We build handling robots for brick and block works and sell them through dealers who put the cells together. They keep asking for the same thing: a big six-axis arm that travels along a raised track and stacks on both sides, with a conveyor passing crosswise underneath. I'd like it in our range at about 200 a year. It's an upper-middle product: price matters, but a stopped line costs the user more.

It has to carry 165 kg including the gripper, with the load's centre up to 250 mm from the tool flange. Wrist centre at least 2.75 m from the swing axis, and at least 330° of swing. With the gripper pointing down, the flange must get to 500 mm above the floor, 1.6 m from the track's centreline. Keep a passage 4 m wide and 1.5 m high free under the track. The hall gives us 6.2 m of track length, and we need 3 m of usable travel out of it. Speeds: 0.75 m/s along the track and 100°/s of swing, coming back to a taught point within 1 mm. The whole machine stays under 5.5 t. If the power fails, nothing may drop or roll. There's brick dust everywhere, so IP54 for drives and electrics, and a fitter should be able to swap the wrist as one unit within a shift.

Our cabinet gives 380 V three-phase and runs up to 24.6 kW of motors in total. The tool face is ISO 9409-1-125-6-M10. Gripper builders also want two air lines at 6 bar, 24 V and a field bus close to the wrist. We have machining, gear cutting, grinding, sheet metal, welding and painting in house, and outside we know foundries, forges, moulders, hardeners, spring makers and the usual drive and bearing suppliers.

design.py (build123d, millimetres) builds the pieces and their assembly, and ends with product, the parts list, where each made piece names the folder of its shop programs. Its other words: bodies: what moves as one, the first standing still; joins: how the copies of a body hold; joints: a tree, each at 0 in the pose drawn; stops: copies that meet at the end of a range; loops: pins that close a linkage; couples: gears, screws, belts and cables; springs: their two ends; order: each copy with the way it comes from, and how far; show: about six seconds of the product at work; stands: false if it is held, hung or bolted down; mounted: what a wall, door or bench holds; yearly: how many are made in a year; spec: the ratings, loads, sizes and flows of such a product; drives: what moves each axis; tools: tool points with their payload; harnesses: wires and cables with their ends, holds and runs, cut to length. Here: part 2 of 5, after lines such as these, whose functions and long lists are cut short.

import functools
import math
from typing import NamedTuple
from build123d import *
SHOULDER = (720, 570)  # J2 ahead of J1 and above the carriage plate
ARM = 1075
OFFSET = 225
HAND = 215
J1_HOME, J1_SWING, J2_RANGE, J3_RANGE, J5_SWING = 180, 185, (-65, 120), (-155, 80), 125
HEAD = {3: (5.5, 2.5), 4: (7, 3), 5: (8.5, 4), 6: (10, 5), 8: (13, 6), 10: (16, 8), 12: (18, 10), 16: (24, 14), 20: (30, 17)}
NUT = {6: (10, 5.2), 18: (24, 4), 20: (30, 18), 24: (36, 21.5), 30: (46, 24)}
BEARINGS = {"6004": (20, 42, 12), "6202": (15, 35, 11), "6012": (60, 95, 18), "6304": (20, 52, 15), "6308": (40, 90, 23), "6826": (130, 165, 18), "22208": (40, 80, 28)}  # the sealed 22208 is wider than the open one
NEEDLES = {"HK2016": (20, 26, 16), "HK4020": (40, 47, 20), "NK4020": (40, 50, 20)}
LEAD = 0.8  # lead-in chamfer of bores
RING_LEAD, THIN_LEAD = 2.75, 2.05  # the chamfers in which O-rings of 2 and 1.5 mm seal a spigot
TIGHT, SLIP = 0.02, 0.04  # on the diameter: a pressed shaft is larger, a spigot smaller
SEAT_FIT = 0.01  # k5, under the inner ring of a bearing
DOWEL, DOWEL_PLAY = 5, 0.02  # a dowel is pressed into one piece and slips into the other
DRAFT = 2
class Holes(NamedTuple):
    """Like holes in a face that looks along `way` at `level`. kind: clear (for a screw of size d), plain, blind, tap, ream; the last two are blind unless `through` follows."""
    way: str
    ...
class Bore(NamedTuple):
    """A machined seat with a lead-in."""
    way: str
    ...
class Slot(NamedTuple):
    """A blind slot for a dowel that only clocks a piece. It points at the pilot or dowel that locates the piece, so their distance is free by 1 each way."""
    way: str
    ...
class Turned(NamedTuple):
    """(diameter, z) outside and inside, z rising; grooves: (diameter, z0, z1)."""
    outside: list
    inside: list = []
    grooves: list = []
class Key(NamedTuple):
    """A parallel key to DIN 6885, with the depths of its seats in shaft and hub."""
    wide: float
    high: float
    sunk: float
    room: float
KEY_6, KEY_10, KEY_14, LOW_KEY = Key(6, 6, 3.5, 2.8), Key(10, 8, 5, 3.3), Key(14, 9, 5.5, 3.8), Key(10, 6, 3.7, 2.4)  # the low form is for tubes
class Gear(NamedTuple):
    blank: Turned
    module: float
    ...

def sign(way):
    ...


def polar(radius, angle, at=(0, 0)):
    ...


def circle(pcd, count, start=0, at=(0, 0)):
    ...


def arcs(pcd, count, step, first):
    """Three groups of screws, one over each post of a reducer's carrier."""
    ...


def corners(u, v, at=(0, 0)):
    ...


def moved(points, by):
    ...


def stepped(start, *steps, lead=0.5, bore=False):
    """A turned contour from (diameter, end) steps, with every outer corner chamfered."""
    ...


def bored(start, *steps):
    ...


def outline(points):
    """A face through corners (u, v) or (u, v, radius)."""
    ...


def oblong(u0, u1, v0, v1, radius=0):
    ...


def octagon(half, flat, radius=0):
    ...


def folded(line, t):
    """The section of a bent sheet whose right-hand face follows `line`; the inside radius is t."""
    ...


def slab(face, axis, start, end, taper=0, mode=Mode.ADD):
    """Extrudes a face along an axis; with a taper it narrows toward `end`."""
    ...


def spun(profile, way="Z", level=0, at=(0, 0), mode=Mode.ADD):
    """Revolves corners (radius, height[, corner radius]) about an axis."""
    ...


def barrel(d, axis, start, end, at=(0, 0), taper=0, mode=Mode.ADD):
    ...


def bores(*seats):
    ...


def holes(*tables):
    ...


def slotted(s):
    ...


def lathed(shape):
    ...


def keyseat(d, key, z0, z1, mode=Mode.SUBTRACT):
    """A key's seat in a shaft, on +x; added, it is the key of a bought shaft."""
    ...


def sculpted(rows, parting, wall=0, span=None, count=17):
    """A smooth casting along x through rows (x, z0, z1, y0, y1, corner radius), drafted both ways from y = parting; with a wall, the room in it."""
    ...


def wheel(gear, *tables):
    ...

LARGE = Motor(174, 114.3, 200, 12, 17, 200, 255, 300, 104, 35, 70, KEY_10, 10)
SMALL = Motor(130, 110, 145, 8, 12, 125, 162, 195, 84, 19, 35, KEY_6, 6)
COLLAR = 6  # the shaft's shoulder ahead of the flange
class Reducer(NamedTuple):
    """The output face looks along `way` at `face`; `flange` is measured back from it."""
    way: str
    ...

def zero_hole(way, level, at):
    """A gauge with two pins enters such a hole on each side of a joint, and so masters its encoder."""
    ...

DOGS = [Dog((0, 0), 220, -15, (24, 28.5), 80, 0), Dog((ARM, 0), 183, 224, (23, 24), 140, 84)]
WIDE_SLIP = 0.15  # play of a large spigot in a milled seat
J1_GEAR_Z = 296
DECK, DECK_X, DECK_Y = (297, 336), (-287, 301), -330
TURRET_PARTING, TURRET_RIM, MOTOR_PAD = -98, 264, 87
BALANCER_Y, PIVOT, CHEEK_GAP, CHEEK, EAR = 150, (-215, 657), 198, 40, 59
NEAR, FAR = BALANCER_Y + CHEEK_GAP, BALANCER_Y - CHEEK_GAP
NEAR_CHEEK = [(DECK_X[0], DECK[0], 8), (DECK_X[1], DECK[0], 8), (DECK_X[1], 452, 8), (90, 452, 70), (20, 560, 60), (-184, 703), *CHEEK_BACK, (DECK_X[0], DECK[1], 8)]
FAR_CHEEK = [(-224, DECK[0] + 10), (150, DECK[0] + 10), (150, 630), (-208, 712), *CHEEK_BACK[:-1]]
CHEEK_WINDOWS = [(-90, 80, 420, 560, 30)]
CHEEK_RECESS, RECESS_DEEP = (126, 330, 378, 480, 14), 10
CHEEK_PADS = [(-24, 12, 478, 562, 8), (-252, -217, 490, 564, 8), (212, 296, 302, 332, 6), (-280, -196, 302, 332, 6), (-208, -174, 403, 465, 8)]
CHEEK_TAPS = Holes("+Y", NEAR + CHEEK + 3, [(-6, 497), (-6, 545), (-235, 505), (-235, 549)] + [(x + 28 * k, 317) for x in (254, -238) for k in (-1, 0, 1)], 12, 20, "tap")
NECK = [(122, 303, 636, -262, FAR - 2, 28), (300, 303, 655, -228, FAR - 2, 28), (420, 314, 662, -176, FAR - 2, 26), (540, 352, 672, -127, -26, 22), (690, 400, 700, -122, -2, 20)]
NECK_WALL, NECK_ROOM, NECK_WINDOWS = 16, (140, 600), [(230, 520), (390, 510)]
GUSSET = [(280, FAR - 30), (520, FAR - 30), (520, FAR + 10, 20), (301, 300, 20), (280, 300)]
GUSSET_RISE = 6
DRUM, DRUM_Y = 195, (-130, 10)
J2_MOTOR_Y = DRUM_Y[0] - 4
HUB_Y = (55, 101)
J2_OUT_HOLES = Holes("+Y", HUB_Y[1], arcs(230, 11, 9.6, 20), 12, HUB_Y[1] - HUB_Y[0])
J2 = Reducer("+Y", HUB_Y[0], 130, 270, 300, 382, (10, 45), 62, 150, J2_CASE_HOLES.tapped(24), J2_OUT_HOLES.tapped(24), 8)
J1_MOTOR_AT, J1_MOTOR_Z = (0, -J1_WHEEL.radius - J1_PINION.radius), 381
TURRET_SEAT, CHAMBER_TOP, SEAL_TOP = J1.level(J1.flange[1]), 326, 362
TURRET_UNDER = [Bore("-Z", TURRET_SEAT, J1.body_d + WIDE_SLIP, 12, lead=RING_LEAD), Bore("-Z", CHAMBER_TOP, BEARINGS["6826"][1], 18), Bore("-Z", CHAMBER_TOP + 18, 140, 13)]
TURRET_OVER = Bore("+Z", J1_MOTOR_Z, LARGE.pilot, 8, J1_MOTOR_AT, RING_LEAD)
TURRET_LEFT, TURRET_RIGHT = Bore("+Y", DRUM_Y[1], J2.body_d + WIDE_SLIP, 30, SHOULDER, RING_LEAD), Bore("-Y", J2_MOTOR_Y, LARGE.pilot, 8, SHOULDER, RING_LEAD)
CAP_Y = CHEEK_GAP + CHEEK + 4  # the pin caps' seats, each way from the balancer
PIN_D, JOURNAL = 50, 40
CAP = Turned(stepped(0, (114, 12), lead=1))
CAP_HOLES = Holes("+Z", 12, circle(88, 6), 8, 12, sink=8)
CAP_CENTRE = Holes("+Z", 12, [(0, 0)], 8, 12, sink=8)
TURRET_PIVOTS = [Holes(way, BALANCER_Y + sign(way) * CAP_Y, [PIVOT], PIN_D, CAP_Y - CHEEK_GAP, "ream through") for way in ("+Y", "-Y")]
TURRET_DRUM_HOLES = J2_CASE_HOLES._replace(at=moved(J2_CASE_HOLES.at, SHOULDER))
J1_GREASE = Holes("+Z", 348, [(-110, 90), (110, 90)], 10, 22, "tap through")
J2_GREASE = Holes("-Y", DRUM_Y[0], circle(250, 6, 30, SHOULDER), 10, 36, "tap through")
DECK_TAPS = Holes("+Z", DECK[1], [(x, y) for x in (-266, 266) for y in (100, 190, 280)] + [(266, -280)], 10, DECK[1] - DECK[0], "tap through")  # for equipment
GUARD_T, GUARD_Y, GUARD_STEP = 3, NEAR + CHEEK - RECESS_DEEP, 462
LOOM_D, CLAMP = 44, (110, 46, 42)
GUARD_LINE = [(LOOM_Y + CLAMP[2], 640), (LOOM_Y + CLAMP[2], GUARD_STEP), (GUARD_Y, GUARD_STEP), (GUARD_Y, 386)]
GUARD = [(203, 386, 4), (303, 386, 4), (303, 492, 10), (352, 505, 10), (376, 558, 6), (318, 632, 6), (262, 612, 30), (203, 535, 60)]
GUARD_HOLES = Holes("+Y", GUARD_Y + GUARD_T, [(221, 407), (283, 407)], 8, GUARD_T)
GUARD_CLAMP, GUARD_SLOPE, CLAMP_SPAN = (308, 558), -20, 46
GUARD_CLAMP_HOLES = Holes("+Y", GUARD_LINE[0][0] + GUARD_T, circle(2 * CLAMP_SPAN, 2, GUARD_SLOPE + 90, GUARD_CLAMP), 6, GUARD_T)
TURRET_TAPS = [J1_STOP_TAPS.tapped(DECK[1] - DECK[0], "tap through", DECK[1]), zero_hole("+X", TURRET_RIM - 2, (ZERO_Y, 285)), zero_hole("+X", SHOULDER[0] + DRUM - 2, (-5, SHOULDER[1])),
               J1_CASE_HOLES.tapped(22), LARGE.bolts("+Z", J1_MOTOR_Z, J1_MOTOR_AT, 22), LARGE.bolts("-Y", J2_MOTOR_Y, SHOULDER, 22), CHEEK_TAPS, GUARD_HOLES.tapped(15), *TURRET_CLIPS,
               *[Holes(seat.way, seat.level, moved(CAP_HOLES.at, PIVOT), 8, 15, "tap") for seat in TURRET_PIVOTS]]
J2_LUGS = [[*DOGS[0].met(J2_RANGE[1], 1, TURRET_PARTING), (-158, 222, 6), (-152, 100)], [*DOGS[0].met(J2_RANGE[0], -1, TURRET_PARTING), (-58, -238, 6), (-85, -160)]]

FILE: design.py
@functools.cache
def turret_skin(stock=0):
    pad = oblong(-MOTOR_PAD, MOTOR_PAD, -MOTOR_PAD, MOTOR_PAD, 16)
    with BuildPart() as skin:
        slab(oblong(*DECK_X, *DECK, 8), "Y", DECK_Y, NEAR)
        slab(outline([(DECK_X[0] - 1, NEAR), (DECK_X[0] - 1, -130, 150), (-130, DECK_Y + 1, 150), (DECK_X[1] + 1, DECK_Y + 1, 60), (DECK_X[1] + 1, NEAR)]), "Z", *DECK, mode=Mode.INTERSECT)
        spun([(0, TURRET_SEAT - stock), (TURRET_RIM, TURRET_SEAT - stock), (TURRET_RIM, DECK[1] - 6), (190, DECK[1] - 6), (170, J1_GREASE.level, 15), (100, J1_GREASE.level, 5),
              (96, SEAL_TOP, 4), (0, SEAL_TOP)])
        slab(Pos(J1_MOTOR_AT) * pad, "Z", DECK[0] + 5, J1_MOTOR_Z + stock)
        slab(outline(NEAR_CHEEK), "Y", NEAR, NEAR + CHEEK, DRAFT)
        slab(oblong(*CHEEK_RECESS), "Y", NEAR + CHEEK, GUARD_Y, 10, Mode.SUBTRACT)
        for patch in CHEEK_PADS:
            slab(oblong(*patch), "Y", NEAR + CHEEK, CHEEK_TAPS.level, 10)
        slab(outline(FAR_CHEEK), "Y", FAR, FAR - CHEEK)
        for window in CHEEK_WINDOWS:
            slab(oblong(*window), "Y", FAR, FAR - CHEEK, mode=Mode.SUBTRACT)
        for seat in TURRET_PIVOTS:
            barrel(2 * EAR + 4, "Y", seat.level - sign(seat.way) * seat.depth, seat.level + sign(seat.way) * stock, PIVOT, DRAFT)
        neck = sculpted(NECK, TURRET_PARTING, count=11)
        add(neck.fillet(18, [e for e in neck.edges().group_by(Axis.X)[0] if e.center().Y < TURRET_PARTING or e.center().Z > DECK[1]]))
        for y, way, span in ((NEAR, -1, (-215, 295)), (FAR - CHEEK, -1, (-220, -100))):
            slab(outline([(y - 4 * way, DECK[1] - 4), (y + 25 * way, DECK[1] - 4), (y + 25 * way, DECK[1]), (y, DECK[1], 24), (y, DECK[1] + 25), (y - 4 * way, DECK[1] + 25)]), "X", *span)
        add(Location((DECK_X[1], 0, DECK[0] + 3), (0, -GUSSET_RISE, 0)) * Solid.extrude(Pos(-DECK_X[1], 0) * outline(GUSSET), (0, 0, 22)))
        for lug in J2_LUGS:
            slab(Pos(SHOULDER) * outline(lug), "Y", TURRET_PARTING, 46, DRAFT)
        barrel(2 * DRUM + 1, "Y", DRUM_Y[1] - 2, 60, SHOULDER, -DRAFT, Mode.SUBTRACT)
        spun([(0, DRUM_Y[0]), (DRUM - 2, DRUM_Y[0], 4), (DRUM, TURRET_PARTING), (DRUM - 3, DRUM_Y[1] + stock), (0, DRUM_Y[1] + stock)], "Y", 0, SHOULDER)
        slab(Pos(SHOULDER) * pad, "Y", DRUM_Y[0], J2_MOTOR_Y - stock, DRAFT)
    return skin.part


@functools.cache
def turret_room(stock=0):
    with BuildPart() as room:
        add(sculpted(NECK, TURRET_PARTING, NECK_WALL, NECK_ROOM, 9))
        barrel(2 * DRUM, "Y", DRUM_Y[0] - 50, DRUM_Y[1], SHOULDER, mode=Mode.SUBTRACT)
        barrel(362, "Z", 260, CHAMBER_TOP + 14, mode=Mode.SUBTRACT)  # the wall of the gear chamber
        spun([(0, 260), (167, 260), (167, CHAMBER_TOP, 4), (67, CHAMBER_TOP), (67, 346), (60, 346), (60, SEAL_TOP + 30, 25), (0, SEAL_TOP + 30)])
        barrel(90, "Z", J1_GEAR_Z - 3, J1_MOTOR_Z + 10, J1_MOTOR_AT)
        spun([(0, J2_MOTOR_Y - 10), (45, J2_MOTOR_Y - 10), (45, -95), (156, -95, 10), (156, -16), (0, -16)], "Y", 0, SHOULDER)
        for at in NECK_WINDOWS:
            barrel(110, "Y", FAR - 40, FAR + 10, at)
    return room.part


def make_turret():
    with BuildPart() as turret:
        add(turret_skin())
        add(turret_room(), mode=Mode.SUBTRACT)
        bores(*TURRET_UNDER, TURRET_OVER, TURRET_LEFT, TURRET_RIGHT)
        holes(*TURRET_PIVOTS, TURRET_DRUM_HOLES, J1_GREASE, J2_GREASE, DECK_TAPS, *TURRET_TAPS)
    return turret.part


def make_loom_guard():
    with BuildPart() as guard:
        slab(folded(GUARD_LINE, GUARD_T), "X", 190, 390)
        slab(outline(GUARD), "Y", NEAR, 500, mode=Mode.INTERSECT)
        holes(GUARD_HOLES, GUARD_CLAMP_HOLES)
    return guard.part


LINER_D = 72
CLAMP_HOLES = Holes("+Z", CLAMP[2], [(0, -CLAMP_SPAN), (0, CLAMP_SPAN)], 6, CLAMP[2])


def make_loom_liner():
    with BuildPart() as liner:
        for z in (-3, CLAMP[1]):
            barrel(LINER_D + 6, "Z", z, z + 3)
        split(bisect_by=Plane.XZ.offset(-1), keep=Keep.BOTTOM)
        barrel(LINER_D, "Z", -3, CLAMP[1] + 3)
        barrel(LOOM_D, "Z", -3, CLAMP[1] + 3, mode=Mode.SUBTRACT)
    return liner.part


def make_loom_clamp():
    """A half shell; the loom runs along x through the origin."""
    with BuildPart() as clamp:
        Box(CLAMP[1], CLAMP[0], CLAMP[2], align=(Align.CENTER, Align.CENTER, Align.MIN))
        Cylinder(LINER_D / 2, CLAMP[1], rotation=(0, 90, 0), mode=Mode.SUBTRACT)
        holes(CLAMP_HOLES)
    return clamp.part


# ================================================================ lower arm; x from J2 to J3
ELBOW = (ARM, 0)
ARM_PARTING, ARM_FACE, ARM_WALL = 168, 260, 12
ARM_ROWS = [(30, -147, 226, 60, ARM_FACE, 12), (106, -180, 196, 60, ARM_FACE, 12), (189, -192, 128, 62, ARM_FACE, 14), (283, -196, 70, 76, ARM_FACE, 16),
            (396, -201, 47, 100, ARM_FACE, 18), (551, -196, 42, 123, ARM_FACE, 18), (660, -190, 45, 130, ARM_FACE, 18), (760, -185, 58, 130, ARM_FACE, 18),
            (830, -181, 81, 130, 256, 18), (936, -174, 127, 130, 236, 16), (1010, -160, 141, 130, 214, 14), (ARM, -144, 144, 130, 203, 12)]
ARM_ROOM, ARM_VENTS = (120, 970), [(340, -68), (790, -68)]
SCOOP = [(-80, 131), (60, 131, 60), (118, 104, 60), (208, 10, 60), (196, -85, 80), (130, -141, 80), (-80, -141)]
SCOOP_WALL = [(60, 220), (150, 220), (140, 104, 20), (228, 14, 70), (228, -35, 30), (208, -94, 90), (104, -184), (60, -184)]
FIN = [(208, ARM_FACE + 1), (-25, HUB_Y[1] - 1, 120), (-100, HUB_Y[1] - 1), (-100, ARM_FACE + 1)]
HUB_RIB = [(-66, -120), (50, -120), (50, -148), (-28, -148, 140), (-66, -131)]  # the lower wall runs out on the hub's rim, behind the loom
ROD_PIN, EYE_SLOT_Y, EAR_Y = (30, 175), (122, 178), 264
EYE_SLOT = [(-60, 95), (80, 95, 20), (104, 150, 40), (150, 260), (-60, 260)]
BOSS_Y = (125, 174)
J3_OUT_HOLES = Holes("+Y", BOSS_Y[1], arcs(192, 6, 15, 60), 16, BOSS_Y[1] - BOSS_Y[0], sink=1)
ELBOW_DRUM, ELBOW_Y = 158, (-30, 85)
J3_CASE_HOLES = Holes("-Y", ELBOW_Y[0], circle(284, 24, 7.5), 10, ELBOW_Y[1] - ELBOW_Y[0], sink=35, seat=22)  # at 40 kN each they hold 20 kN m by friction
J3 = Reducer("+Y", BOSS_Y[0], 110, 224, 252, 310, (10, 40), 62, 120, J3_CASE_HOLES.tapped(22), J3_OUT_HOLES.tapped(24), 8)
CHANNEL, CLAMP_X = (263, -68), (235, 915)
COVER, COVER_AT, COVER_Y = (234, 146, 2), (559, CHANNEL[1]), 295
COVER_HOLES = Holes("+Z", COVER[2], corners(100, 62), 5, COVER[2])
ARM_WINDOW = (85, 51)  # half length and half width of the round-ended window under the cover
ARM_LUG = [(925, 100), (853, 165, 8), (800, 128, 8), (835, 60)]
J3_LUG_Y = (0, 124)
J3_LUGS = [[*DOGS[1].met(-J3_RANGE[1], -1, J3_LUG_Y[0]), (-128, 172, 6), (-62, 172, 20), (-20, 148)], [*DOGS[1].met(-J3_RANGE[0], 1, J3_LUG_Y[0]), (168, 150, 6), (122, 140, 12), (85, 115)]]
ARM_SEATS = [Bore("-Y", r.face, r.pilot + WIDE_SLIP, r.rise + 1, at, RING_LEAD) for r, at in ((J2, (0, 0)), (J3, ELBOW))]
ARM_EARTH = Holes("+Y", 156, [(610, -36)], 6, 14, "tap")  # under the cover
ARM_BOSS_HOLES = J3_OUT_HOLES._replace(at=moved(J3_OUT_HOLES.at, ELBOW))
ARM_PIN_HOLES = [Holes("+Y", EAR_Y, [ROD_PIN], PIN_D, EAR_Y - EYE_SLOT_Y[1], "ream through"), Holes("+Y", EYE_SLOT_Y[0], [ROD_PIN], JOURNAL, 70, "ream through")]
ARM_GREASE = [Holes("+Y", 121, [(58, 0)], 10, 24, "tap through"), Holes("+Y", 219, [(ARM + 36, 0)], 10, 22, "tap through")]
ARM_DRAINS = Holes("+Y", CHANNEL[0] - LINER_D / 2 + 1, [(x + u, z) for x, z in ARM_VENTS for u in (-20, 20)], 8.5, ARM_WALL + 2, "plain")
ARM_TAPS = [ARM_EARTH, zero_hole("-Z", -150.5, (0, 68)), zero_hole("+Z", 149, (ARM, 138)),
            Holes("+Y", CHANNEL[0], [(x, CHANNEL[1] + z) for x in CLAMP_X for z in (-CLAMP_SPAN, CLAMP_SPAN)], 6, 10, "tap"),
            Holes("+Y", COVER_Y, moved(COVER_HOLES.at, COVER_AT), 5, 11, "tap"), Holes("+Y", EAR_Y, moved(CAP_HOLES.at, ROD_PIN), 8, 15, "tap"),
            Holes("+Y", ARM_FACE + 2, [(756, 22), (363, 16), (222, 42), (146, 126), (770, -152), (371, -166)], 8, 8, "tap")]


@functools.cache
def arm_skin(stock=0):
    with BuildPart() as skin:
        add(sculpted(ARM_ROWS, ARM_PARTING, count=21))
        slab(outline(HUB_RIB), "Y", HUB_Y[1] - 10, ARM_PARTING, DRAFT)
        slab(outline(SCOOP), "Y", ARM_FACE + 2, HUB_Y[1] - 1, 4, Mode.SUBTRACT)
        slab(outline(FIN), "Z", -220, -20, mode=Mode.SUBTRACT)
        slab(outline(EYE_SLOT), "Y", *EYE_SLOT_Y, mode=Mode.SUBTRACT)
        spun([(0, HUB_Y[0] - stock), (149, HUB_Y[0] - stock), (152, HUB_Y[1], 8), (90, HUB_Y[1], 3), (84, 118, 10), (0, 118)], "Y")
        barrel(38, "Y", 110, ARM_GREASE[0].level, ARM_GREASE[0].at[0], 8)
        barrel(116, "Y", EYE_SLOT_Y[1], EAR_Y + stock, ROD_PIN, 1)
        barrel(100, "Y", EYE_SLOT_Y[0], HUB_Y[0] + 3, ROD_PIN, DRAFT)
        spun([(0, BOSS_Y[0] - stock), (148, BOSS_Y[0] - stock), (150, ARM_PARTING), (149, 213, 6), (137, 213, 3), (133, 208), (0, 208)], "Y", 0, ELBOW)
        spun([(0, 219), (50, 219, 8), (56, 207), (75, 207, 3), (79, BOSS_Y[1]), (113, BOSS_Y[1]), (124, 250), (0, 250)], "Y", 0, ELBOW, Mode.SUBTRACT)
        spun([(0, 200), (59.5, 200), (50, 219, 8), (0, 219)], "Y", 0, ELBOW)
        slab(outline(ARM_LUG), "Y", ARM_PARTING, 134, DRAFT)
        for x in CLAMP_X:
            slab(Pos(x, CHANNEL[1]) * oblong(-27, 27, -60, 60, 8), "Y", 222, CHANNEL[0], 4)
        for side in (-1, 1):
            slab(Pos(COVER_AT[0], COVER_AT[1] + side * COVER_HOLES.at[0][1]) * oblong(-114, 114, -10, 10, 8), "Y", ARM_FACE - 4, COVER_Y, 3)
        for at in ARM_TAPS[-1].at:
            barrel(28, "Y", ARM_FACE - 4, ARM_TAPS[-1].level, at, 20)
        for dog in DOGS:
            slab(Location(dog.at, dog.angle) * outline([(*p, 3.5) for p in corners(*dog.half)]), "Y", dog.root, dog.tip, DRAFT)
        barrel(LINER_D, "X", 150, 965, CHANNEL, mode=Mode.SUBTRACT)
    return skin.part


@functools.cache
def arm_room():
    with BuildPart() as room:
        add(sculpted(ARM_ROWS, ARM_PARTING, ARM_WALL, ARM_ROOM, 17))
        slab(outline(SCOOP_WALL), "Y", 40, 280, mode=Mode.SUBTRACT)
        slab(Pos(10, -10) * outline(FIN), "Z", -220, -20, mode=Mode.SUBTRACT)
        barrel(284, "Y", 100, 280, ELBOW, mode=Mode.SUBTRACT)
        barrel(120, "Y", 100, 152, DOGS[1].at, mode=Mode.SUBTRACT)
        barrel(30, "Y", 100, ARM_EARTH.level, ARM_EARTH.at[0], DRAFT, Mode.SUBTRACT)
        barrel(LINER_D + 2 * ARM_WALL, "X", 170, 975, CHANNEL, mode=Mode.SUBTRACT)
        slab(outline([(*p, ARM_WINDOW[1]) for p in corners(*ARM_WINDOW, COVER_AT)]), "Y", 200, COVER_Y + 20, DRAFT)
        for at in ARM_VENTS:
            barrel(90, "Y", ARM_PARTING, 50, at, DRAFT)
        for seat, depth in zip(ARM_SEATS, (42, 72)):
            barrel(seat.d - 8, "Y", seat.level - 20, seat.level + depth, seat.at, DRAFT)  # grease room
        barrel(PIN_D - 8, "Y", BALANCER_Y, EAR_Y - 20, ROD_PIN)
    return room.part


def make_lower_arm():
    with BuildPart() as arm:
        add(arm_skin())
        add(arm_room(), mode=Mode.SUBTRACT)
        bores(*ARM_SEATS)
        holes(J2_OUT_HOLES, ARM_BOSS_HOLES, *ARM_PIN_HOLES, *ARM_GREASE, ARM_DRAINS, *ARM_TAPS)
    return arm.part


def make_arm_cover():
    with BuildPart() as cover:
        with BuildSketch():
            RectangleRounded(*COVER[:2], 10)
        extrude(amount=COVER[2])
        holes(COVER_HOLES)
    return cover.part


# ================================================================ balancer; x from its pivot to the rod pin
CAN_R, CAN_WALL, CAN_X, TRUNNION = 188, 12, (-258, 620), 196
COLLAR_OUTLINE = [(a * y, b * z, r) for a, b in corners(1, 1) for y, z, r in [(195, 0, 0), (192, 84, 14), (84, 193, 14)][::a * b] if z or a * b > 0]
CAN_MOUTH = Bore("+X", CAN_X[1], 344, 14)
CAN_EYES = Holes("+Z", 192, [(x, y) for x in (-125, 500) for y in (-95, 95)], 12, 20, "tap")  # for lifting eyes
CAN_PIVOTS = [Holes(way, sign(way) * TRUNNION, [(0, 0)], NEEDLES["NK4020"][1], 24, "ream through") for way in ("+Y", "-Y")]
CAN_LOCKS = Holes("-X", CAN_X[0], circle(200, 6), 10, 30, "tap through")  # bolts here hold the piston for service
LID = (130, 3)
LID_HOLES = Holes("+Z", LID[1], circle(108, 4, 45), 6, LID[1])
FRONT_T = 30
FRONT_HOLES = Holes("+Z", FRONT_T, [p for y, z in ((175, 77), (77, 175)) for p in corners(y, z)], 12, FRONT_T)
ROD_D, ROD, EYE_REACH, EYE_WIDE, EYE_R = 45, 830, 95, 44, 54
ROD_GROUND = ROD_D - 0.08  # before its chrome; plated, it runs in the bushes
ROD_TAPS = [Holes("-Z", 0, [(0, 0)], 24, 45, "tap"), Holes("+Z", ROD, [(0, 0)], 24, 45, "tap")]
GUIDE_D, GUIDE_Z = 70, (-208, 12)
BUSH = (ROD_D + 0.08, 55, 50)  # one at each end of the guide; they carry piston and springs with 2 MPa
GUIDE = Turned(stepped(GUIDE_Z[0], (GUIDE_D - SLIP, 0), (110, GUIDE_Z[1])), bored(GUIDE_Z[0], (BUSH[1], GUIDE_Z[0] + BUSH[2]), (50, GUIDE_Z[1] - BUSH[2]), (BUSH[1], GUIDE_Z[1])))
GUIDE_HOLES = Holes("+Z", 12, circle(88, 4, 45), 6, 12, sink=6.5)
GUIDE_TAPS = GUIDE_HOLES.tapped(14, level=FRONT_T)
FRONT_BORE = Bore("+Z", FRONT_T, GUIDE_D, FRONT_T)
SPRINGS = {"Outer spring": (320, 34, 9), "Inner spring": (235, 25, 12)}  # outside, wire, active coils
SPRING_FREE, SPRING_STEP, SEAT_T, PISTON_T = 870, 15, 12, 22
SPRING_SPIGOTS = [(outside - 2 * wire - 4, SPRING_STEP * (k + 1)) for k, (outside, wire, _) in enumerate(SPRINGS.values())]
SEAT = Turned(stepped(-SEAT_T, (CAN_MOUTH.d - 0.1, 0), *SPRING_SPIGOTS, lead=1), bored(-SEAT_T, (GUIDE_D + SLIP, len(SPRINGS) * SPRING_STEP)))
PISTON = Turned(stepped(-PISTON_T, (328, 0), *SPRING_SPIGOTS, lead=1), bored(-PISTON_T, (24.5, len(SPRINGS) * SPRING_STEP)))
EYE_SEATS = [Bore("+Z", EYE_WIDE / 2, BEARINGS["22208"][1], (EYE_WIDE + BEARINGS["22208"][2]) / 2), Bore("+Z", EYE_WIDE / 2, 72, EYE_WIDE, lead=0)]
EYE_TAP = Holes("-X", -EYE_REACH, [(0, 0)], 24, 38, "tap")


@functools.cache
def can_skin(stock=0):
    rear, mouth = CAN_X
    with BuildPart() as skin:
        spun([(0, rear - stock), (66, rear - stock), (67, rear + 3), (CAN_R, rear + 10, 52), (CAN_R, mouth - 30), (0, mouth - 30)], "X")
        slab(outline(COLLAR_OUTLINE), "X", mouth - 48, mouth + stock)
        slab(outline(COLLAR_OUTLINE), "X", mouth - 48, mouth - 54, 45)
        for side in (-1, 1):
            barrel(100, "Y", side * 150, side * TRUNNION)
        for at in CAN_EYES.at:
            barrel(36, "Z", 120, CAN_EYES.level, at, DRAFT)
    return skin.part


@functools.cache
def can_room():
    rear, mouth = CAN_X
    r = CAN_R - CAN_WALL
    with BuildPart() as room:
        spun([(0, rear - 10), (40, rear - 10), (40, rear + 22), (r, rear + 22, 42), (r, mouth - 60), (r - 8, mouth - 40), (r - 8, mouth + 10), (0, mouth + 10)], "X")
    return room.part


def make_balancer_can():
    with BuildPart() as can:
        add(can_skin())
        add(can_room(), mode=Mode.SUBTRACT)
        bores(CAN_MOUTH)
        holes(*CAN_TAPS, *CAN_PIVOTS, CAN_LOCKS)
    return can.part


CAN_TAPS = [CAN_EYES, Holes("+X", CAN_X[1], FRONT_HOLES.at, 12, 24, "tap"), Holes("-X", CAN_X[0], LID_HOLES.at, 6, 12, "tap")]


def make_front_plate():
    with BuildPart() as plate:
        extrude(outline(COLLAR_OUTLINE), FRONT_T)
        bores(FRONT_BORE)
        holes(FRONT_HOLES, GUIDE_TAPS)
    return plate.part


def make_can_lid():
    with BuildPart() as lid:
        Cylinder(LID[0] / 2, LID[1], align=(Align.CENTER, Align.CENTER, Align.MIN))
        holes(LID_HOLES)
    return lid.part


def turned(shape, *tables):
    with BuildPart() as part:
        lathed(shape)
        holes(*tables)
    return part.part


def make_rod_guide():
    return turned(GUIDE, GUIDE_HOLES)


def make_spring_seat():
    return turned(SEAT)


def make_piston():
    return turned(PISTON)


def make_pin_cap():
    return turned(CAP, CAP_HOLES, CAP_CENTRE)


PIN_TAP = Holes("+Z", 0, [(0, 0)], 8, 15, "tap")
PIVOT_PIN = Turned(stepped(TRUNNION - 20.5 - CAP_Y, (JOURNAL - TIGHT, TRUNNION + 0.1 - CAP_Y), (PIN_D - TIGHT, 0)))
EYE_PIN = Turned(stepped(66 - EAR_Y, (JOURNAL - TIGHT, BALANCER_Y + BEARINGS["22208"][2] / 2 - EAR_Y), (PIN_D - TIGHT, 0)))
EYE_FLOAT = 1.5  # between the spacer and the cast wall of the arm's slot
SPACER_LONG = BALANCER_Y - BEARINGS["22208"][2] / 2 - EYE_SLOT_Y[0] - EYE_FLOAT
EYE_SPACER = Turned(stepped(0, (PIN_D, SPACER_LONG)), bored(0, (JOURNAL + 0.2, SPACER_LONG)))  # keeps the eye's bearing near the pin's shoulder


def make_eye_spacer():
    return turned(EYE_SPACER)


def make_pivot_pin():
    return turned(PIVOT_PIN, PIN_TAP)


def make_rod_pin():
    return turned(EYE_PIN, PIN_TAP)


def make_balancer_rod():
    with BuildPart() as rod:
        Cylinder(ROD_GROUND / 2, ROD, align=(Align.CENTER, Align.CENTER, Align.MIN))
        holes(*ROD_TAPS)
    return rod.part


def make_rod_eye():
    with BuildPart() as eye:
        with BuildSketch() as plan:
            Circle(EYE_R)
            Rectangle(EYE_REACH, EYE_R, align=(Align.MAX, Align.CENTER))
            fillet(plan.vertices().filter_by_position(Axis.X, -60, -30), 16)
        extrude(amount=EYE_WIDE / 2, both=True)
        bores(*EYE_SEATS)
        holes(EYE_TAP)
    return eye.part


def sleeve(inside, outside, length):
    with BuildPart() as part:
        with BuildSketch():
            Circle(outside / 2)
            Circle(inside / 2, mode=Mode.SUBTRACT)
        extrude(amount=length)
    return part.part


def spring_fitted(name):
    return CAN_X[1] - SEAT_T - PISTON_X - 2 * SPRING_STEP * list(SPRINGS).index(name)


def make_spring(name):
    outside, wire, _ = SPRINGS[name]
    return sleeve(outside - 2 * wire, outside, spring_fitted(name))


# ================================================================ elbow and forearm; x along the forearm from J3
AXIS = (0, OFFSET)
MOTOR_X, CASE_X, NOSE_X, BELL_X, CASE_WALL = 150, 198, 270, 972, 15
CASE = [(123, 150), (123, 300), (80, 362), (-152, 362), (-174, 230), (-174, 92), (-30, 92), (75, 105)]
WRIST_PAD, PAD_RISE = 61, 3  # the three motors stand on faced pads
CASE_BACK = MOTOR_X + PAD_RISE
WEB = [(96, -118), (258, 30, 20), (258, 180), (CASE_BACK, 180), (CASE_BACK, 158, 20), (20, 154)]  # a closed box from the J3 drum to the gear case
WEB_Y, WEB_WALL = (ELBOW_Y[0] + 4, ELBOW_Y[1] - 5), 18
WEB_ROOM = [(166, -30, 8), (238, 38, 15), (238, 122, 12), (160, 122, 20), (140, 141, 20), (88, 141, 5), (166, 60, 150)]
WEB_FLARE = [(WEB_Y[0], 80), (WEB_Y[1], 80), (104, 204), (-88, 166), (-84, 110)]  # the box widens into the nose
WEB_WINDOW = (196, 44), 40  # carries the core
WEB_RIB, WEB_RIB_Y = [(86, 110), (160, 110), (160, 229), (CASE_BACK, 229), (112, 158, 50), (86, 154)], (-35, -17)  # the box's side wall runs up the case between the motors
CHAMBER, CHAMBER_X, CHAMBER_BLENDS = 158, (190, 238), (22, 9)  # round the wheels, blended into its floor and its roof
POCKET, POCKET_BLEND = 112, 8  # round each pinion


def spur(teeth_count, span, outside, inside, bore, key):
    return Gear(Turned(stepped(*outside), bored(*inside)), 2, teeth_count, span, bore, key)


# the wrist's first gear stage; z counts from the motors' flanges
J6_PINION = spur(27, (18, 36), (COLLAR, (36, 18), (58, 36)), (COLLAR, (SMALL.shaft, 36)), SMALL.shaft, SMALL.key)
J5_PINION = spur(50, (46, 62), (COLLAR, (36, 46), (104, 62)), (COLLAR, (SMALL.shaft, 36), (27, 62)), SMALL.shaft, SMALL.key)
J4_PINION = spur(50, (66, 84), (COLLAR, (36, 66), (104, 84)), (COLLAR, (SMALL.shaft, 36), (27, 84)), SMALL.shaft, SMALL.key)
J6_WHEEL = spur(28, (18, 34), (18, (60, 34), (34, 44.5), (27, 46)), (18, (20, 46)), 20, KEY_6)
J5_WHEEL = spur(55, (46, 62), (46, (114, 62), (56, 81)), (46, (42, 58), (36, 60), (39.96, 81)), 39.96, LOW_KEY)
J4_WHEEL = spur(72, (66, 84), (66, (148, 84), (80, 104.5), (71, 106)), (66, (59.95, 106)), 59.95, LOW_KEY)
STAGES = {4: (J4_PINION, J4_WHEEL, 212), 5: (J5_PINION, J5_WHEEL, 140), 6: (J6_PINION, J6_WHEEL, 23)}  # and the motor's bearing from the forearm's axis
WRIST_MOTORS = {n: polar(pinion.radius + gear.radius, angle, AXIS) for n, (pinion, gear, angle) in STAGES.items()}
J3_MOTOR_Y = ELBOW_Y[0] - 4
SPIGOT_D, SPIGOT_X, FLANGE_X = 150, 256, 292
ELBOW_LEFT, ELBOW_RIGHT = Bore("+Y", ELBOW_Y[1], J3.body_d + WIDE_SLIP, 26, lead=RING_LEAD), Bore("-Y", J3_MOTOR_Y, LARGE.pilot, 8, lead=RING_LEAD)
ELBOW_FRONT = Bore("+X", NOSE_X, SPIGOT_D + WIDE_SLIP, 34, AXIS, RING_LEAD)
ELBOW_REAR = [Bore("-X", MOTOR_X, SMALL.pilot, CASE_WALL, at, RING_LEAD) for at in WRIST_MOTORS.values()]
FOREARM_HOLES = Holes("+X", FLANGE_X, circle(184, 12, 15), 12, FLANGE_X - NOSE_X)
J3_GREASE = Holes("-Y", ELBOW_Y[0], circle(212, 4), 10, 40, "tap through")
CASE_TAPS = Holes("-X", CASE_BACK, [(45, 338), (82, 324), (-160, 250)], 10, CASE_X - CASE_BACK, "tap through")  # for dress packs
GEAR_GREASE = Holes("+X", 250, [polar(150, STAGES[4][2], AXIS), polar(138, STAGES[5][2], AXIS)], 10, 12, "tap through")
ELBOW_CLAMP, ELBOW_SLOPE = (74, 79), 30
HOOD_T, HOOD_X = 2, (-48, 172)
MOTOR_GUARD = [(-150, CASE[2][1]), CASE[2], CASE[1], (CASE[1][0], 162)]
MOTOR_GUARD_HOLES = Holes("+Z", CASE[2][1] + HOOD_T, [(162, y) for y in (65, 0, -108)], 5, HOOD_T)
ELBOW_CLIPS = [Holes("-Z", CASE[5][1], [(188, -140)], 6, 11, "tap"), Holes("-Y", CASE[5][0], [(180, 193)], 6, 11, "tap")]
SERVICE_T, SERVICE = 4, [(175, -18, 5), (198, -18, 5), (198, -150, 10), (297, -212, 20), (297, -297, 10), (213, -297, 10), (175, -212, 20)]
SERVICE_HOLES = Holes("+Z", CASE[2][1] + SERVICE_T, [(186, -30), (186, -128)], 6, SERVICE_T)
SERVICE_PORTS = Holes("+Z", SERVICE_HOLES.level, corners(20, 20, (255, -255)), 18, SERVICE_T, "tap through")
ELBOW_TAPS = [LARGE.bolts("-Y", J3_MOTOR_Y, (0, 0), 26), *[SMALL.bolts("-X", MOTOR_X, at, 18) for at in WRIST_MOTORS.values()],
              FOREARM_HOLES.tapped(22)._replace(at=moved(FOREARM_HOLES.at, AXIS)), Holes("+X", NOSE_X, circle(2 * CLAMP_SPAN, 2, ELBOW_SLOPE + 90, ELBOW_CLAMP), 6, 19, "tap"),
              MOTOR_GUARD_HOLES.tapped(10), SERVICE_HOLES.tapped(9.5), GEAR_GREASE, *ELBOW_CLIPS, zero_hole("-X", 1.5 - ELBOW_DRUM, (70, 0))]


@functools.cache
def elbow_skin(stock=0):
    with BuildPart() as skin:
        slab(outline(WEB), "Y", *WEB_Y)
        slab(outline(WEB_FLARE), "X", CASE_X, WEB[1][0])
        slab(outline(WEB_RIB), "Y", *WEB_RIB_Y)
        barrel(2 * ELBOW_DRUM - 8, "Y", WEB_RIB_Y[0], ELBOW_Y[0], mode=Mode.SUBTRACT)
        for lug in J3_LUGS:
            slab(outline(lug), "Y", *J3_LUG_Y, DRAFT)
        barrel(2 * ELBOW_DRUM + 3, "Y", ELBOW_Y[1] - 2, J3_LUG_Y[1] + 5, taper=-DRAFT, mode=Mode.SUBTRACT)
        spun([(0, ELBOW_Y[0]), (ELBOW_DRUM - 1, ELBOW_Y[0], 2), (ELBOW_DRUM, 0), (ELBOW_DRUM - 2, ELBOW_Y[1] + stock), (0, ELBOW_Y[1] + stock)], "Y")
        slab(oblong(-MOTOR_PAD, MOTOR_PAD, -MOTOR_PAD, MOTOR_PAD, 16), "Y", ELBOW_Y[0], J3_MOTOR_Y - stock, DRAFT)
        slab(outline([(*p, 12) for p in CASE]), "X", CASE_BACK, CASE_X)
        for at in WRIST_MOTORS.values():
            slab(Pos(at) * oblong(-WRIST_PAD, WRIST_PAD, -WRIST_PAD, WRIST_PAD, 10), "X", MOTOR_X - stock, CASE_BACK)
        spun([(0, CASE_X), (112, CASE_X), (112, 236, 6), (106, 240), (106, NOSE_X + stock), (0, NOSE_X + stock)], "X", 0, AXIS)
        for n in (4, 5):
            spun([(0, CASE_X), (67, CASE_X), (67, 250, 12), (0, 250)], "X", 0, WRIST_MOTORS[n])
        slab(Location(ELBOW_CLAMP, ELBOW_SLOPE) * oblong(-24, 24, -56, 60, 6), "X", 235, NOSE_X + stock)
    return skin.part


@functools.cache
def elbow_room():
    back, (floor, roof) = MOTOR_X + CASE_WALL, CHAMBER_X
    with BuildPart() as room:
        barrel(CHAMBER, "X", floor, floor + CHAMBER_BLENDS[0], AXIS)
        barrel(POCKET, "X", floor, roof, WRIST_MOTORS[6], mode=Mode.INTERSECT)
        spun([(0, floor), (CHAMBER / 2, floor, CHAMBER_BLENDS[0]), (CHAMBER / 2, roof, CHAMBER_BLENDS[1]), (0, roof)], "X", 0, AXIS)
        barrel(72, "X", back, roof, AXIS)
        for n in (4, 5):
            spun([(0, back), (POCKET / 2, back), (POCKET / 2, roof, POCKET_BLEND), (0, roof)], "X", 0, WRIST_MOTORS[n])
        barrel(POCKET, "X", back, floor, WRIST_MOTORS[6])
        barrel(64, "X", 185, 199, WRIST_MOTORS[6])
        for at in WRIST_MOTORS.values():
            barrel(SMALL.pilot - 6, "X", MOTOR_X - 5, MOTOR_X + 20, at)
        barrel(32, "X", MOTOR_X + 7, 170, AXIS)
        slab(outline(WEB_ROOM), "Y", WEB_Y[0] + WEB_WALL, WEB_Y[1] - WEB_WALL)
        barrel(WEB_WINDOW[1], "Y", WEB_Y[0] - 1, 0, WEB_WINDOW[0])
        spun([(0, J3_MOTOR_Y - 10), (45, J3_MOTOR_Y - 10), (45, 8), (129, 8, 6), (129, 62), (0, 62)], "Y")
    return room.part


def make_elbow_housing():
    with BuildPart() as housing:
        add(elbow_skin())
        add(elbow_room(), mode=Mode.SUBTRACT)
        bores(ELBOW_LEFT, ELBOW_RIGHT, ELBOW_FRONT, *ELBOW_REAR)
        holes(J3_CASE_HOLES, J3_GREASE, CASE_TAPS, *ELBOW_TAPS)
    return housing.part


def make_motor_guard():
    with BuildPart() as guard:
        slab(folded(MOTOR_GUARD, HOOD_T), "X", *HOOD_X)
        holes(MOTOR_GUARD_HOLES)
    return guard.part


def make_service_plate():
    with BuildPart() as plate:
        slab(outline(SERVICE), "Z", CASE[2][1], SERVICE_HOLES.level)
        holes(SERVICE_HOLES, SERVICE_PORTS)
    return plate.part


WRIST_BACK = -260
J4_CASE_HOLES = Holes("+X", WRIST_BACK - 8, [polar(106, side + 18 * k) for side in (27, 207) for k in range(6)], 8, 40, sink=9)
J4_OUT_HOLES = Holes("-X", WRIST_BACK - 78, circle(122, 9), 12, 78, sink=14)
J4 = Reducer("+X", WRIST_BACK, 90, 170, 190, 230, (8, 48), 64, 90, J4_CASE_HOLES, J4_OUT_HOLES)
FOREARM_SEATS = [Bore("-X", SPIGOT_X, BEARINGS["6012"][1], 18), Bore("+X", BELL_X, J4.body_d + WIDE_SLIP, 27, lead=RING_LEAD)]
BELL_WALL, HUB_D = (890, 908), 80  # a wall with a lip seal keeps J4's grease in the bell
BELL_SEAL = Bore("+X", BELL_WALL[1], 100, 10)
J4_GREASE = [Holes(way, sign(way) * 118, [(937, 0)], 10, 19, "tap through") for way in ("+Y", "-Y")]  # inlet and outlet
FOREARM_BOSSES = Holes("+Z", 101, [(x, 0) for x in (405, 568, 736, 880)], 10, 14, "tap")
FOREARM_TAPS = [J4_CASE_HOLES.tapped(17, level=BELL_X), FOREARM_BOSSES, *J4_GREASE, zero_hole("+Y", 118, (BELL_X - 12, 0))]
FOREARM_VENTS = Holes("+X", BELL_X, [(0, -111), (0, 111)], 6, 60, "plain")  # for the milling fixture's screws


@functools.cache
def forearm_skin(stock=0):
    r = (SPIGOT_D - SLIP) / 2 + stock
    root = [(0, SPIGOT_X - stock), (r - LEAD, SPIGOT_X - stock), (r, SPIGOT_X - stock + LEAD), (r, NOSE_X - stock), (105, NOSE_X - stock), (105, FLANGE_X), (79.5, FLANGE_X)]
    with BuildPart() as skin:
        spun(root + [(79.5, 310), (76, 340, 200), (85, 868, 70), (118, 930, 30), (118, BELL_X + stock), (0, BELL_X + stock)], "X")
        for at in FOREARM_BOSSES.at:
            barrel(60, "Z", 66, FOREARM_BOSSES.level, at, 24)
    return skin.part


@functools.cache
def forearm_room():
    with BuildPart() as room:
        spun([(0, 240), (42, 240), (42, 288), (65, 320, 20), (74, BELL_WALL[0], 12), (47, BELL_WALL[0]), (47, BELL_WALL[1]), (92, BELL_WALL[1], 8),
              (101, 926, 10), (101, 946), (91, 946), (91, 990), (0, 990)], "X")
    return room.part


def make_forearm():
    with BuildPart() as forearm:
        add(forearm_skin())
        add(forearm_room(), mode=Mode.SUBTRACT)
        bores(*FOREARM_SEATS, BELL_SEAL)
        holes(FOREARM_HOLES, *FOREARM_TAPS, FOREARM_VENTS)
    return forearm.part


class Shaft(NamedTuple):
    """Drawn tube 1 mm over d, ground to d up to the two shoulders; z is the forearm's x."""
    d: float
    bore: float
    ends: tuple
    shoulders: tuple
    key: Key
    keys: list
    seats: list


J4_SHAFT = Shaft(60, 46, (232, 926), (274, 890), LOW_KEY, [(234, 254), (898, 918)], [(232, 260)])
J5_SHAFT = Shaft(40, 25, (210, 1090), (262, 1025), LOW_KEY, [(211.5, 231.5), (1050, 1070)], [(210, 360), (1073, 1090)])
# In a ball bearing and two needle bearings the J6 shaft would whirl at 6,400 rpm; it runs at 3,500.
J6_SHAFT = Turned([(20, 168), (20, 1142.5)], [], [(19, z, z + 1.3) for z in (208, 1112.7, 1139)])
J6_KEYS = [(172, 190), (1118, 1136)]
SHAFT_TAP = Holes("-Z", J6_SHAFT.outside[0][1], [(0, 0)], 6, 15, "tap")


def drive_shaft(s):
    fit = s.d + SEAT_FIT
    with BuildPart() as shaft:
        lathed(Turned([(fit, s.ends[0]), (fit, s.shoulders[0]), (s.d + 1, s.shoulders[0]), (s.d + 1, s.shoulders[1]), (fit, s.shoulders[1]), (fit, s.ends[1])]))
        barrel(s.bore, "Z", *s.ends, mode=Mode.SUBTRACT)
        for seat in s.seats:
            barrel(s.bore + 1, "Z", *seat, mode=Mode.SUBTRACT)
        for span in s.keys:
            keyseat(s.d, s.key, *span)
    return shaft.part


def make_j4_shaft():
    return drive_shaft(J4_SHAFT)


def make_j5_shaft():
    return drive_shaft(J5_SHAFT)

def make_j6_shaft():
    with BuildPart() as shaft:
        lathed(J6_SHAFT)
        holes(SHAFT_TAP)
        for span in J6_KEYS:
            keyseat(20, KEY_6, *span)
    return shaft.part


def make_j4_pinion():
    return wheel(J4_PINION)


def make_j5_pinion():
    return wheel(J5_PINION)


def make_j6_pinion():
    return wheel(J6_PINION)


def make_j4_wheel():
    return wheel(J4_WHEEL)


def make_j5_wheel():
    return wheel(J5_WHEEL)


def make_j6_wheel():
    return wheel(J6_WHEEL)


# ================================================================ wrist; the origin is its centre, y is J5
CHEEK_IN, CHEEK_FLOOR, CHEEK_OUT, LID_T = 88, 106, 138, 12
TRAIN = (119, 133)  # the spur gears in each cheek


def train_gear(count):
    return spur(count, TRAIN, (112, (27, 113.5), (34, TRAIN[0]), (2 * count + 4, TRAIN[1])), (112, (20, TRAIN[1])), 20, KEY_6)


def idler(count):
    return spur(count, TRAIN, (TRAIN[0], (2 * count + 4, TRAIN[1])), (TRAIN[0], (35, 131.5), (31, TRAIN[1])), 35, None)


J5_SPUR, J5_IDLER, J6_SPUR, J6_IDLER = train_gear(40), idler(40), train_gear(32), idler(31)
J5_CROSS, J6_CROSS = (-2 * (J5_SPUR.radius + J5_IDLER.radius), 0), (-2 * (J6_SPUR.radius + J6_IDLER.radius), 0)


class Cartridge(NamedTuple):
    """A mitre gear's shaft in two bearings."""
    toe: float
    d: float
    flange: float
    pcd: float

    @property
    def housing(self):
        first = self.toe + 25
        return Turned(stepped(first + 1, (self.d - TIGHT, CHEEK_FLOOR), (self.flange, 112)), bored(first + 1, (42, first + 12), (37, 100), (42, 112)))

    @property
    def shaft(self):
        return Turned(stepped(self.toe - 3.5, (20 + SEAT_FIT, self.toe + 37), (25, 100), (20 + SEAT_FIT, 136.5)), [], [(19, self.toe - 1.3, self.toe), (19, TRAIN[1], TRAIN[1] + 1.3)])

    @property
    def keys(self):
        return [(self.toe + 4, self.toe + 22), (113.5, 131.5)]

    @property
    def screws(self):
        return Holes("+Z", 112, circle(self.pcd, 4, 45), 5, 6)


SLIM, STOUT = Cartridge(15, 60, 84, 72), Cartridge(30, 86, 108, 98)
J5_CASE_HOLES = Holes("-Y", -CHEEK_FLOOR, circle(174, 12, 15), 8, 16)
J5_OUT_HOLES = Holes("-Y", -CHEEK_FLOOR, circle(88, 12, 15), 10, 54, sink=13)
J5 = Reducer("+Y", -52, 62, 134, 156, 190, (38, 54), 28, 60, J5_CASE_HOLES, J5_OUT_HOLES)
TILT_FACE, TILT_SIDE, FLANGE_T = 148, 86, 14
J6_CASE_HOLES = Holes("+X", HAND - FLANGE_T - 3, circle(151, 12, 15), 6, 50, sink=7)
TOOL_HOLES = Holes("+Z", 0, circle(100, 12, 15), 8, FLANGE_T, sink=8.5)
TOOL_SLOT = Slot("-Z", -FLANGE_T, (-50, 0), (0, 0))  # clocks the flange on its carrier
J6 = Reducer("+X", HAND - FLANGE_T, 60, 124, 138, 166, (3, 53), 28, 63, J6_CASE_HOLES, Holes("+X", HAND - FLANGE_T, TOOL_HOLES.at, 8, 12.5, "tap"),
             dowels=(Holes("+X", HAND - FLANGE_T, [TOOL_SLOT.at], DOWEL, 8, "ream"),))
TOOL_FLANGE = Turned(stepped(-FLANGE_T, (160, 0), lead=1), bored(-FLANGE_T, (J6.pilot, -8), (80, 0)))  # ISO 9409-1-125-6-M10 with its recess 80 H7
TOOL_TAPS = [Holes("+Z", 0, circle(125, 6, 30), 10, FLANGE_T, "tap through"), Holes("+Z", 0, circle(125, 1), 10, FLANGE_T, "ream through"),
             zero_hole("-X", -80, (0, -FLANGE_T / 2))]
NEAR_SEATS = [s for at in (J6_CROSS, (0, 0)) for s in (Bore("+Y", 109, SLIM.flange + 2, 3, at, 0), Bore("+Y", CHEEK_FLOOR, SLIM.d, 66 if at[0] else 19, at))]
FAR_SEATS = [Bore("-Y", -109, STOUT.flange + 1, 3, J5_CROSS, 0), Bore("-Y", -CHEEK_FLOOR, STOUT.d, 51, J5_CROSS),
             Bore("-Y", -109, J5.flange_d + 2, 19, lead=0), Bore("-Y", J5.level(J5.flange[0]), J5.body_d + 2 * SLIP, 31, lead=RING_LEAD)]
NEAR_LID_HOLES = Holes("+Y", CHEEK_OUT + LID_T, [polar(101, a) for a in (0, 55, 110, -55, -110)] + [polar(50.5, a, J6_CROSS) for a in (120, 180, 240)], 5, LID_T, sink=5.5)
FAR_LID_HOLES = Holes("-Y", -CHEEK_OUT - LID_T, [polar(104, a) for a in (0, 60, 120, -60, -120)] + [polar(62, a, J5_CROSS) for a in (95, 180, 265)], 5, LID_T, sink=5.5)
NEAR_DOWELS = Holes("+Y", CHEEK_OUT, [polar(101, a) for a in (82, -82)], DOWEL, 8, "ream")
FAR_DOWELS = Holes("-Y", -CHEEK_OUT, [polar(104, a) for a in (90, -90)], DOWEL, 8, "ream")
FORK_PLUGS = Holes("+Y", 109, [(0, -62), (0, 62)], 10, 109 - CHEEK_IN, "tap through")  # for the milling fixture's screws, plugged afterwards
FORK_TAPS = [J4_OUT_HOLES.tapped(19), J5_CASE_HOLES.tapped(17), NEAR_LID_HOLES.tapped(12), FAR_LID_HOLES.tapped(12), NEAR_DOWELS, FAR_DOWELS,
             Holes("+Y", CHEEK_FLOOR, SLIM.screws.at + moved(SLIM.screws.at, J6_CROSS), 5, 12, "tap"), Holes("-Y", -CHEEK_FLOOR, moved(STOUT.screws.at, J5_CROSS), 5, 12, "tap")]
IDLER_SEAT, IDLER_TIGHT = 25, 0.07  # the pin's foot stays tight in its aluminium cover when the wrist is hot
IDLER_PIN = Turned(stepped(117, (15 + SEAT_FIT, 131.5), (20, 135), (30, CHEEK_OUT), (IDLER_SEAT + IDLER_TIGHT, CHEEK_OUT + 8.5)), [], [(14.3, 119.4, 120.5)])
TILT_SEATS = [Bore("-Y", J5.face, J5.pilot, 10, lead=THIN_LEAD), Bore("+Y", TILT_SIDE, BEARINGS["6012"][1], 18), Bore("+X", TILT_FACE, J6.body_d + 2 * SLIP, 8, lead=THIN_LEAD),
              Bore("+X", 58, BEARINGS["6304"][1], 20, lead=0)]
TILT_TAPS = [J5_OUT_HOLES.tapped(17), J6_CASE_HOLES.tapped(14)]
# grease inlets and outlets of the mitre gears' rooms and of the J6 reducer
FORK_GREASE = [Holes(way, sign(way) * 58, [(-160, 0)], 10, 14, "tap through") for way in ("+Z", "-Z")]
TILT_GREASE = [Holes(way, sign(way) * radius, [at], 10, 16, "tap through") for radius, at in ((64, (0, 20)), (44, (84, 0))) for way in ("+Z", "-Z")]
FORK_ZEROS = [zero_hole("+Y", 90, (WRIST_BACK + 10, 0)), zero_hole("+Z", 106, (0, -72))]
TILT_ZEROS = [zero_hole("+Z", 64, (0, -40)), zero_hole("-Y", -83, (TILT_FACE - 7, 0))]


def near_plan(inset=0):
    big, small = 109 - inset, 58 - inset
    lean = 90 + math.degrees(math.asin((big - small) / -J6_CROSS[0]))
    a, b, c, d = polar(big, -lean), polar(big, lean), polar(small, lean, J6_CROSS), polar(small, -lean, J6_CROSS)
    return Face(Wire([Edge.make_three_point_arc(a, (big, 0), b), Edge.make_line(b, c), Edge.make_three_point_arc(c, polar(small, 180, J6_CROSS), d), Edge.make_line(d, a)]))


def far_plan(inset=0):
    with BuildSketch(mode=Mode.PRIVATE) as plan:
        Circle(112 - inset)
        with Locations((J5_CROSS[0] / 2, 0)):
            SlotCenterToCenter(-J5_CROSS[0], 2 * (70 - inset))
        fillet(plan.vertices().filter_by_position(Axis.X, -110, -50), 30 + inset)
    return plan.sketch.face()


@functools.cache
def fork_skin(stock=0):
    with BuildPart() as skin:
        spun([(0, WRIST_BACK - stock), (90, WRIST_BACK - stock), (90, -238, 4), (77, -231, 3), (76, -212, 8), (58, -192, 14), (58, -100, 14), (0, -100)], "X")
        barrel(96, "Y", -14, CHEEK_IN, J6_CROSS)
        barrel(112, "Y", -CHEEK_IN, 0, J5_CROSS)
        barrel(212, "Y", -CHEEK_IN, J5.level(8))
        slab(near_plan(-1), "Y", CHEEK_IN, CHEEK_OUT + stock, 1.2)
        slab(far_plan(-1), "Y", -CHEEK_IN, -CHEEK_OUT - stock, 1.2)
    return skin.part


@functools.cache
def fork_room():
    with BuildPart() as room:
        spun([(0, -229), (46, -229), (46, -114, 8), (0, -114)], "X")
        barrel(64, "Y", 0, 41, J6_CROSS)
        barrel(90, "Y", -56, 0, J5_CROSS)
        slab(near_plan(14), "Y", 109, CHEEK_OUT + 10)
        slab(far_plan(15), "Y", -109, -CHEEK_OUT - 10)
    return room.part


NECK_SEATS = [Bore("-X", WRIST_BACK, J4.pilot, 28, lead=THIN_LEAD), Bore("-X", WRIST_BACK, 85, 32, lead=0)]


def make_wrist_fork():
    with BuildPart() as fork:
        add(fork_skin())
        add(fork_room(), mode=Mode.SUBTRACT)
        bores(*NECK_SEATS, *NEAR_SEATS, *FAR_SEATS)
        holes(FORK_PLUGS, *FORK_TAPS, *FORK_GREASE, *FORK_ZEROS)
    return fork.part


def lid_sockets(dowels, cross):
    """Blind seats in a cheek cover: for the idler's pin, for the dowel that locates it and for the one that clocks it."""
    inward = ("-" if sign(dowels.way) > 0 else "+") + "Y"
    first, second = dowels.at
    return Bore(inward, dowels.level, IDLER_SEAT, 9, (cross[0] / 2, 0), 0.4), Holes(inward, dowels.level, [first], DOWEL + DOWEL_PLAY, 7, "ream"), Slot(inward, dowels.level, second, first)


def lid_ports(screws):
    """Grease inlet and outlet of a cheek cover."""
    return Holes(screws.way, screws.level, [(62, -40), (62, 40)], 10, LID_T, "tap through")


def cheek_cover(plan, screws, dowels, cross):
    pin, peg, slot = lid_sockets(dowels, cross)
    with BuildPart() as cover:
        slab(plan, "Y", dowels.level, screws.level)
        chamfer(cover.edges().filter_by_position(Axis.Y, screws.level - 0.1, screws.level + 0.1), 2)
        bores(pin)
        holes(screws, peg, lid_ports(screws))
        slotted(slot)
    return cover.part


COVER_SEAM = (219, 229, 3)  # sets off the round part of the near cover: two diameters and the depth


def make_near_cheek_cover():
    inside, outside, depth = COVER_SEAM
    with BuildPart() as cover:
        add(cheek_cover(near_plan(), NEAR_LID_HOLES, NEAR_DOWELS, J6_CROSS))
        spun([(inside / 2, -depth), (outside / 2, -depth), (outside / 2, 0), (inside / 2, 0)], "Y", NEAR_LID_HOLES.level, mode=Mode.SUBTRACT)
    return cover.part


def make_far_cheek_cover():
    return cheek_cover(far_plan(), FAR_LID_HOLES, FAR_DOWELS, J5_CROSS)


@functools.cache
def tilt_skin(stock=0):
    with BuildPart() as skin:
        barrel(128, "Y", J5.face - stock, TILT_SIDE + stock)
        spun([(0, 20), (44, 20), (44, 102, 12), (83, 134), (83, TILT_FACE + stock), (0, TILT_FACE + stock)], "X")
    return skin.part


@functools.cache
def tilt_room():
    with BuildPart() as room:
        spun([(0, -28), (50, -28, 8), (50, 58, 4), (42, 58), (42, TILT_SIDE + 10), (0, TILT_SIDE + 10)], "Y")
        barrel(70, "X", 36, 60, mode=Mode.SUBTRACT)
        spun([(0, 0), (28, 0), (28, 39), (23, 39), (23, 58), (30, 58), (30, TILT_FACE + 10), (0, TILT_FACE + 10)], "X")
    return room.part


def make_tilt_housing():
    with BuildPart() as housing:
        add(tilt_skin())
        add(tilt_room(), mode=Mode.SUBTRACT)
        bores(*TILT_SEATS)
        holes(*TILT_TAPS, *TILT_GREASE, *TILT_ZEROS)
    return housing.part


def make_tool_flange():
    with BuildPart() as flange:
        lathed(TOOL_FLANGE)
        holes(TOOL_HOLES, *TOOL_TAPS)
        slotted(TOOL_SLOT)
    return flange.part


def make_j6_cartridge():
    return turned(SLIM.housing, SLIM.screws)


def make_j5_cartridge():
    return turned(STOUT.housing, STOUT.screws)


def cross_shaft(cartridge):
    with BuildPart() as shaft:
        lathed(cartridge.shaft)
        for z0, z1 in cartridge.keys:
            keyseat(20, KEY_6, z0, z1)
    return shaft.part


def make_j6_cross_shaft():
    return cross_shaft(SLIM)


def make_j5_cross_shaft():
    return cross_shaft(STOUT)


def make_idler_pin():
    return turned(IDLER_PIN)


def make_j5_spur():
    return wheel(J5_SPUR)


def make_j6_spur():
    return wheel(J6_SPUR)


def make_j5_idler():
    return wheel(J5_IDLER)


def make_j6_idler():
    return wheel(J6_IDLER)


# ================================================================ bought pieces
def make_screw(d, length):
    head, key = HEAD[d]
    with BuildPart() as screw:
        spun([(0, -length), (0.42 * d, -length), (d / 2, 0.08 * d - length), (d / 2, 0), (head / 2, 0), (head / 2, 0.9 * d), (head / 2 - 0.09 * d, d), (0, d)])
        with BuildSketch(Plane.XY.offset(d)):
            RegularPolygon(key / 2, 6, major_radius=False)
        extrude(amount=-0.55 * d, mode=Mode.SUBTRACT)
    return screw.part


def make_set_screw(d, length):
    with BuildPart() as screw:
        lathed(Turned(stepped(-length, (d, 0))))
        with BuildSketch():
            RegularPolygon(d / 4, 6, major_radius=False)
        extrude(amount=-0.6 * d, mode=Mode.SUBTRACT)
    return screw.part


def make_nut(d):
    with BuildPart() as nut:
        with BuildSketch():
            RegularPolygon(NUT[d][0] / 2, 6, major_radius=False)
            Circle(d / 2, mode=Mode.SUBTRACT)
        extrude(amount=NUT[d][1])
    return nut.part


def make_pin(d, z0, z1):
    return turned(Turned(stepped(z0, (d, z1))))


def make_key(size, length):
    half = (size.wide + TIGHT) / 2
    with BuildPart() as key:
        slab(oblong(-half, half, 0, length, half), "X", 0, size.high)
    return key.part


def make_circlip(groove, thick):
    with BuildPart() as clip:
        with BuildSketch():
            with Locations((0.5, 0)):
                Circle(groove / 2 + 2.1)
            Circle(groove / 2, mode=Mode.SUBTRACT)
            Rectangle(groove, 3, align=(Align.MAX, Align.CENTER), mode=Mode.SUBTRACT)
        extrude(amount=thick)
    return clip.part


def make_o_ring(bore, cord):
    with BuildPart() as ring:
        Torus((bore + cord) / 2, cord / 2)
    return ring.part


def make_ring(number, outer):
    bore, outside, width = BEARINGS[number]
    race = round(bore + 0.32 * (outside - bore), 1)
    raceway = [(race, 0), (race, width / 3), (race + 3, width / 3), (race + 3, 2 * width / 3), (race, 2 * width / 3), (race, width)]
    return turned(Turned([(outside - 0.025, 0), (outside - 0.025, width)], raceway) if outer else Turned(raceway, [(bore, 0), (bore, width)]))


def make_needle_bearing(number):
    bore, outside, width = NEEDLES[number]
    return sleeve(bore + 3 * TIGHT, outside + 2 * TIGHT, width)


def make_stator(m):
    half, room = m.square / 2, 0.3 * m.square
    with BuildPart() as stator:
        slab(octagon(half, 0.9 * half), "Z", -m.flange, 0)
        slab(octagon(half - 0.5, 0.4 * half, 4), "Z", -m.body, -m.flange)
        spun([(0, 0), (m.pilot / 2 - TIGHT, 0), (m.pilot / 2 - TIGHT, 4), (m.pilot / 2 - 1, 5), (0, 5)])
        if m is LARGE:
            barrel(26, "X", half - 2, half + 18, (0, 30 - m.body))
        else:
            slab(oblong(half - 2, half + 30, -14, 14, 5), "Z", -55, -25)
        barrel(2 * room + 2, "Z", 15 - m.body, -25, mode=Mode.SUBTRACT)
        barrel(m.shaft + 8.1, "Z", -m.body, 5, mode=Mode.SUBTRACT)
        holes(m.bolts(depth=m.flange, kind="clear"))
    return stator.part


def make_rotor(m):
    with BuildPart() as rotor:
        lathed(Turned(stepped(-m.brake - 12, (m.shaft + 8, 15.05 - m.body), (0.6 * m.square, -25.05), (m.shaft + 8, COLLAR), (m.shaft, m.reach))))
        keyseat(m.shaft, m.key, COLLAR + 3, m.reach - 3, Mode.ADD)
        holes(shaft_tap(m))
    return rotor.part


def shaft_tap(m):
    return Holes("+Z", m.reach, [(0, 0)], m.end_screw, 2.4 * m.end_screw, "tap")


def make_brake(m):
    with BuildPart() as brake:
        slab(octagon(m.square / 2 - 2, 0.19 * m.square, 6), "Z", -m.brake, -m.body)
        chamfer(brake.edges().group_by(Axis.Z)[0], 3)
        barrel(m.shaft + 8.1, "Z", -m.brake, -m.body, mode=Mode.SUBTRACT)
    return brake.part


def make_encoder(m):
    r = m.cap_d / 2
    with BuildPart() as encoder:
        spun([(0, -m.cap), (r - 2, -m.cap, 8), (r, -m.brake), (m.shaft / 2 + 4.5, -m.brake), (m.shaft / 2 + 4.5, -m.brake - 14), (0, -m.brake - 14)])
        barrel(14, "X", r - 6, r + 10, (0, -m.brake - 17))
    return encoder.part


def races(r):
    """Where a reducer's two main bearings lie behind its output face."""
    return [(-round(a * r.length), -round(b * r.length)) for a, b in ((0.41, 0.3), (0.8, 0.69))]
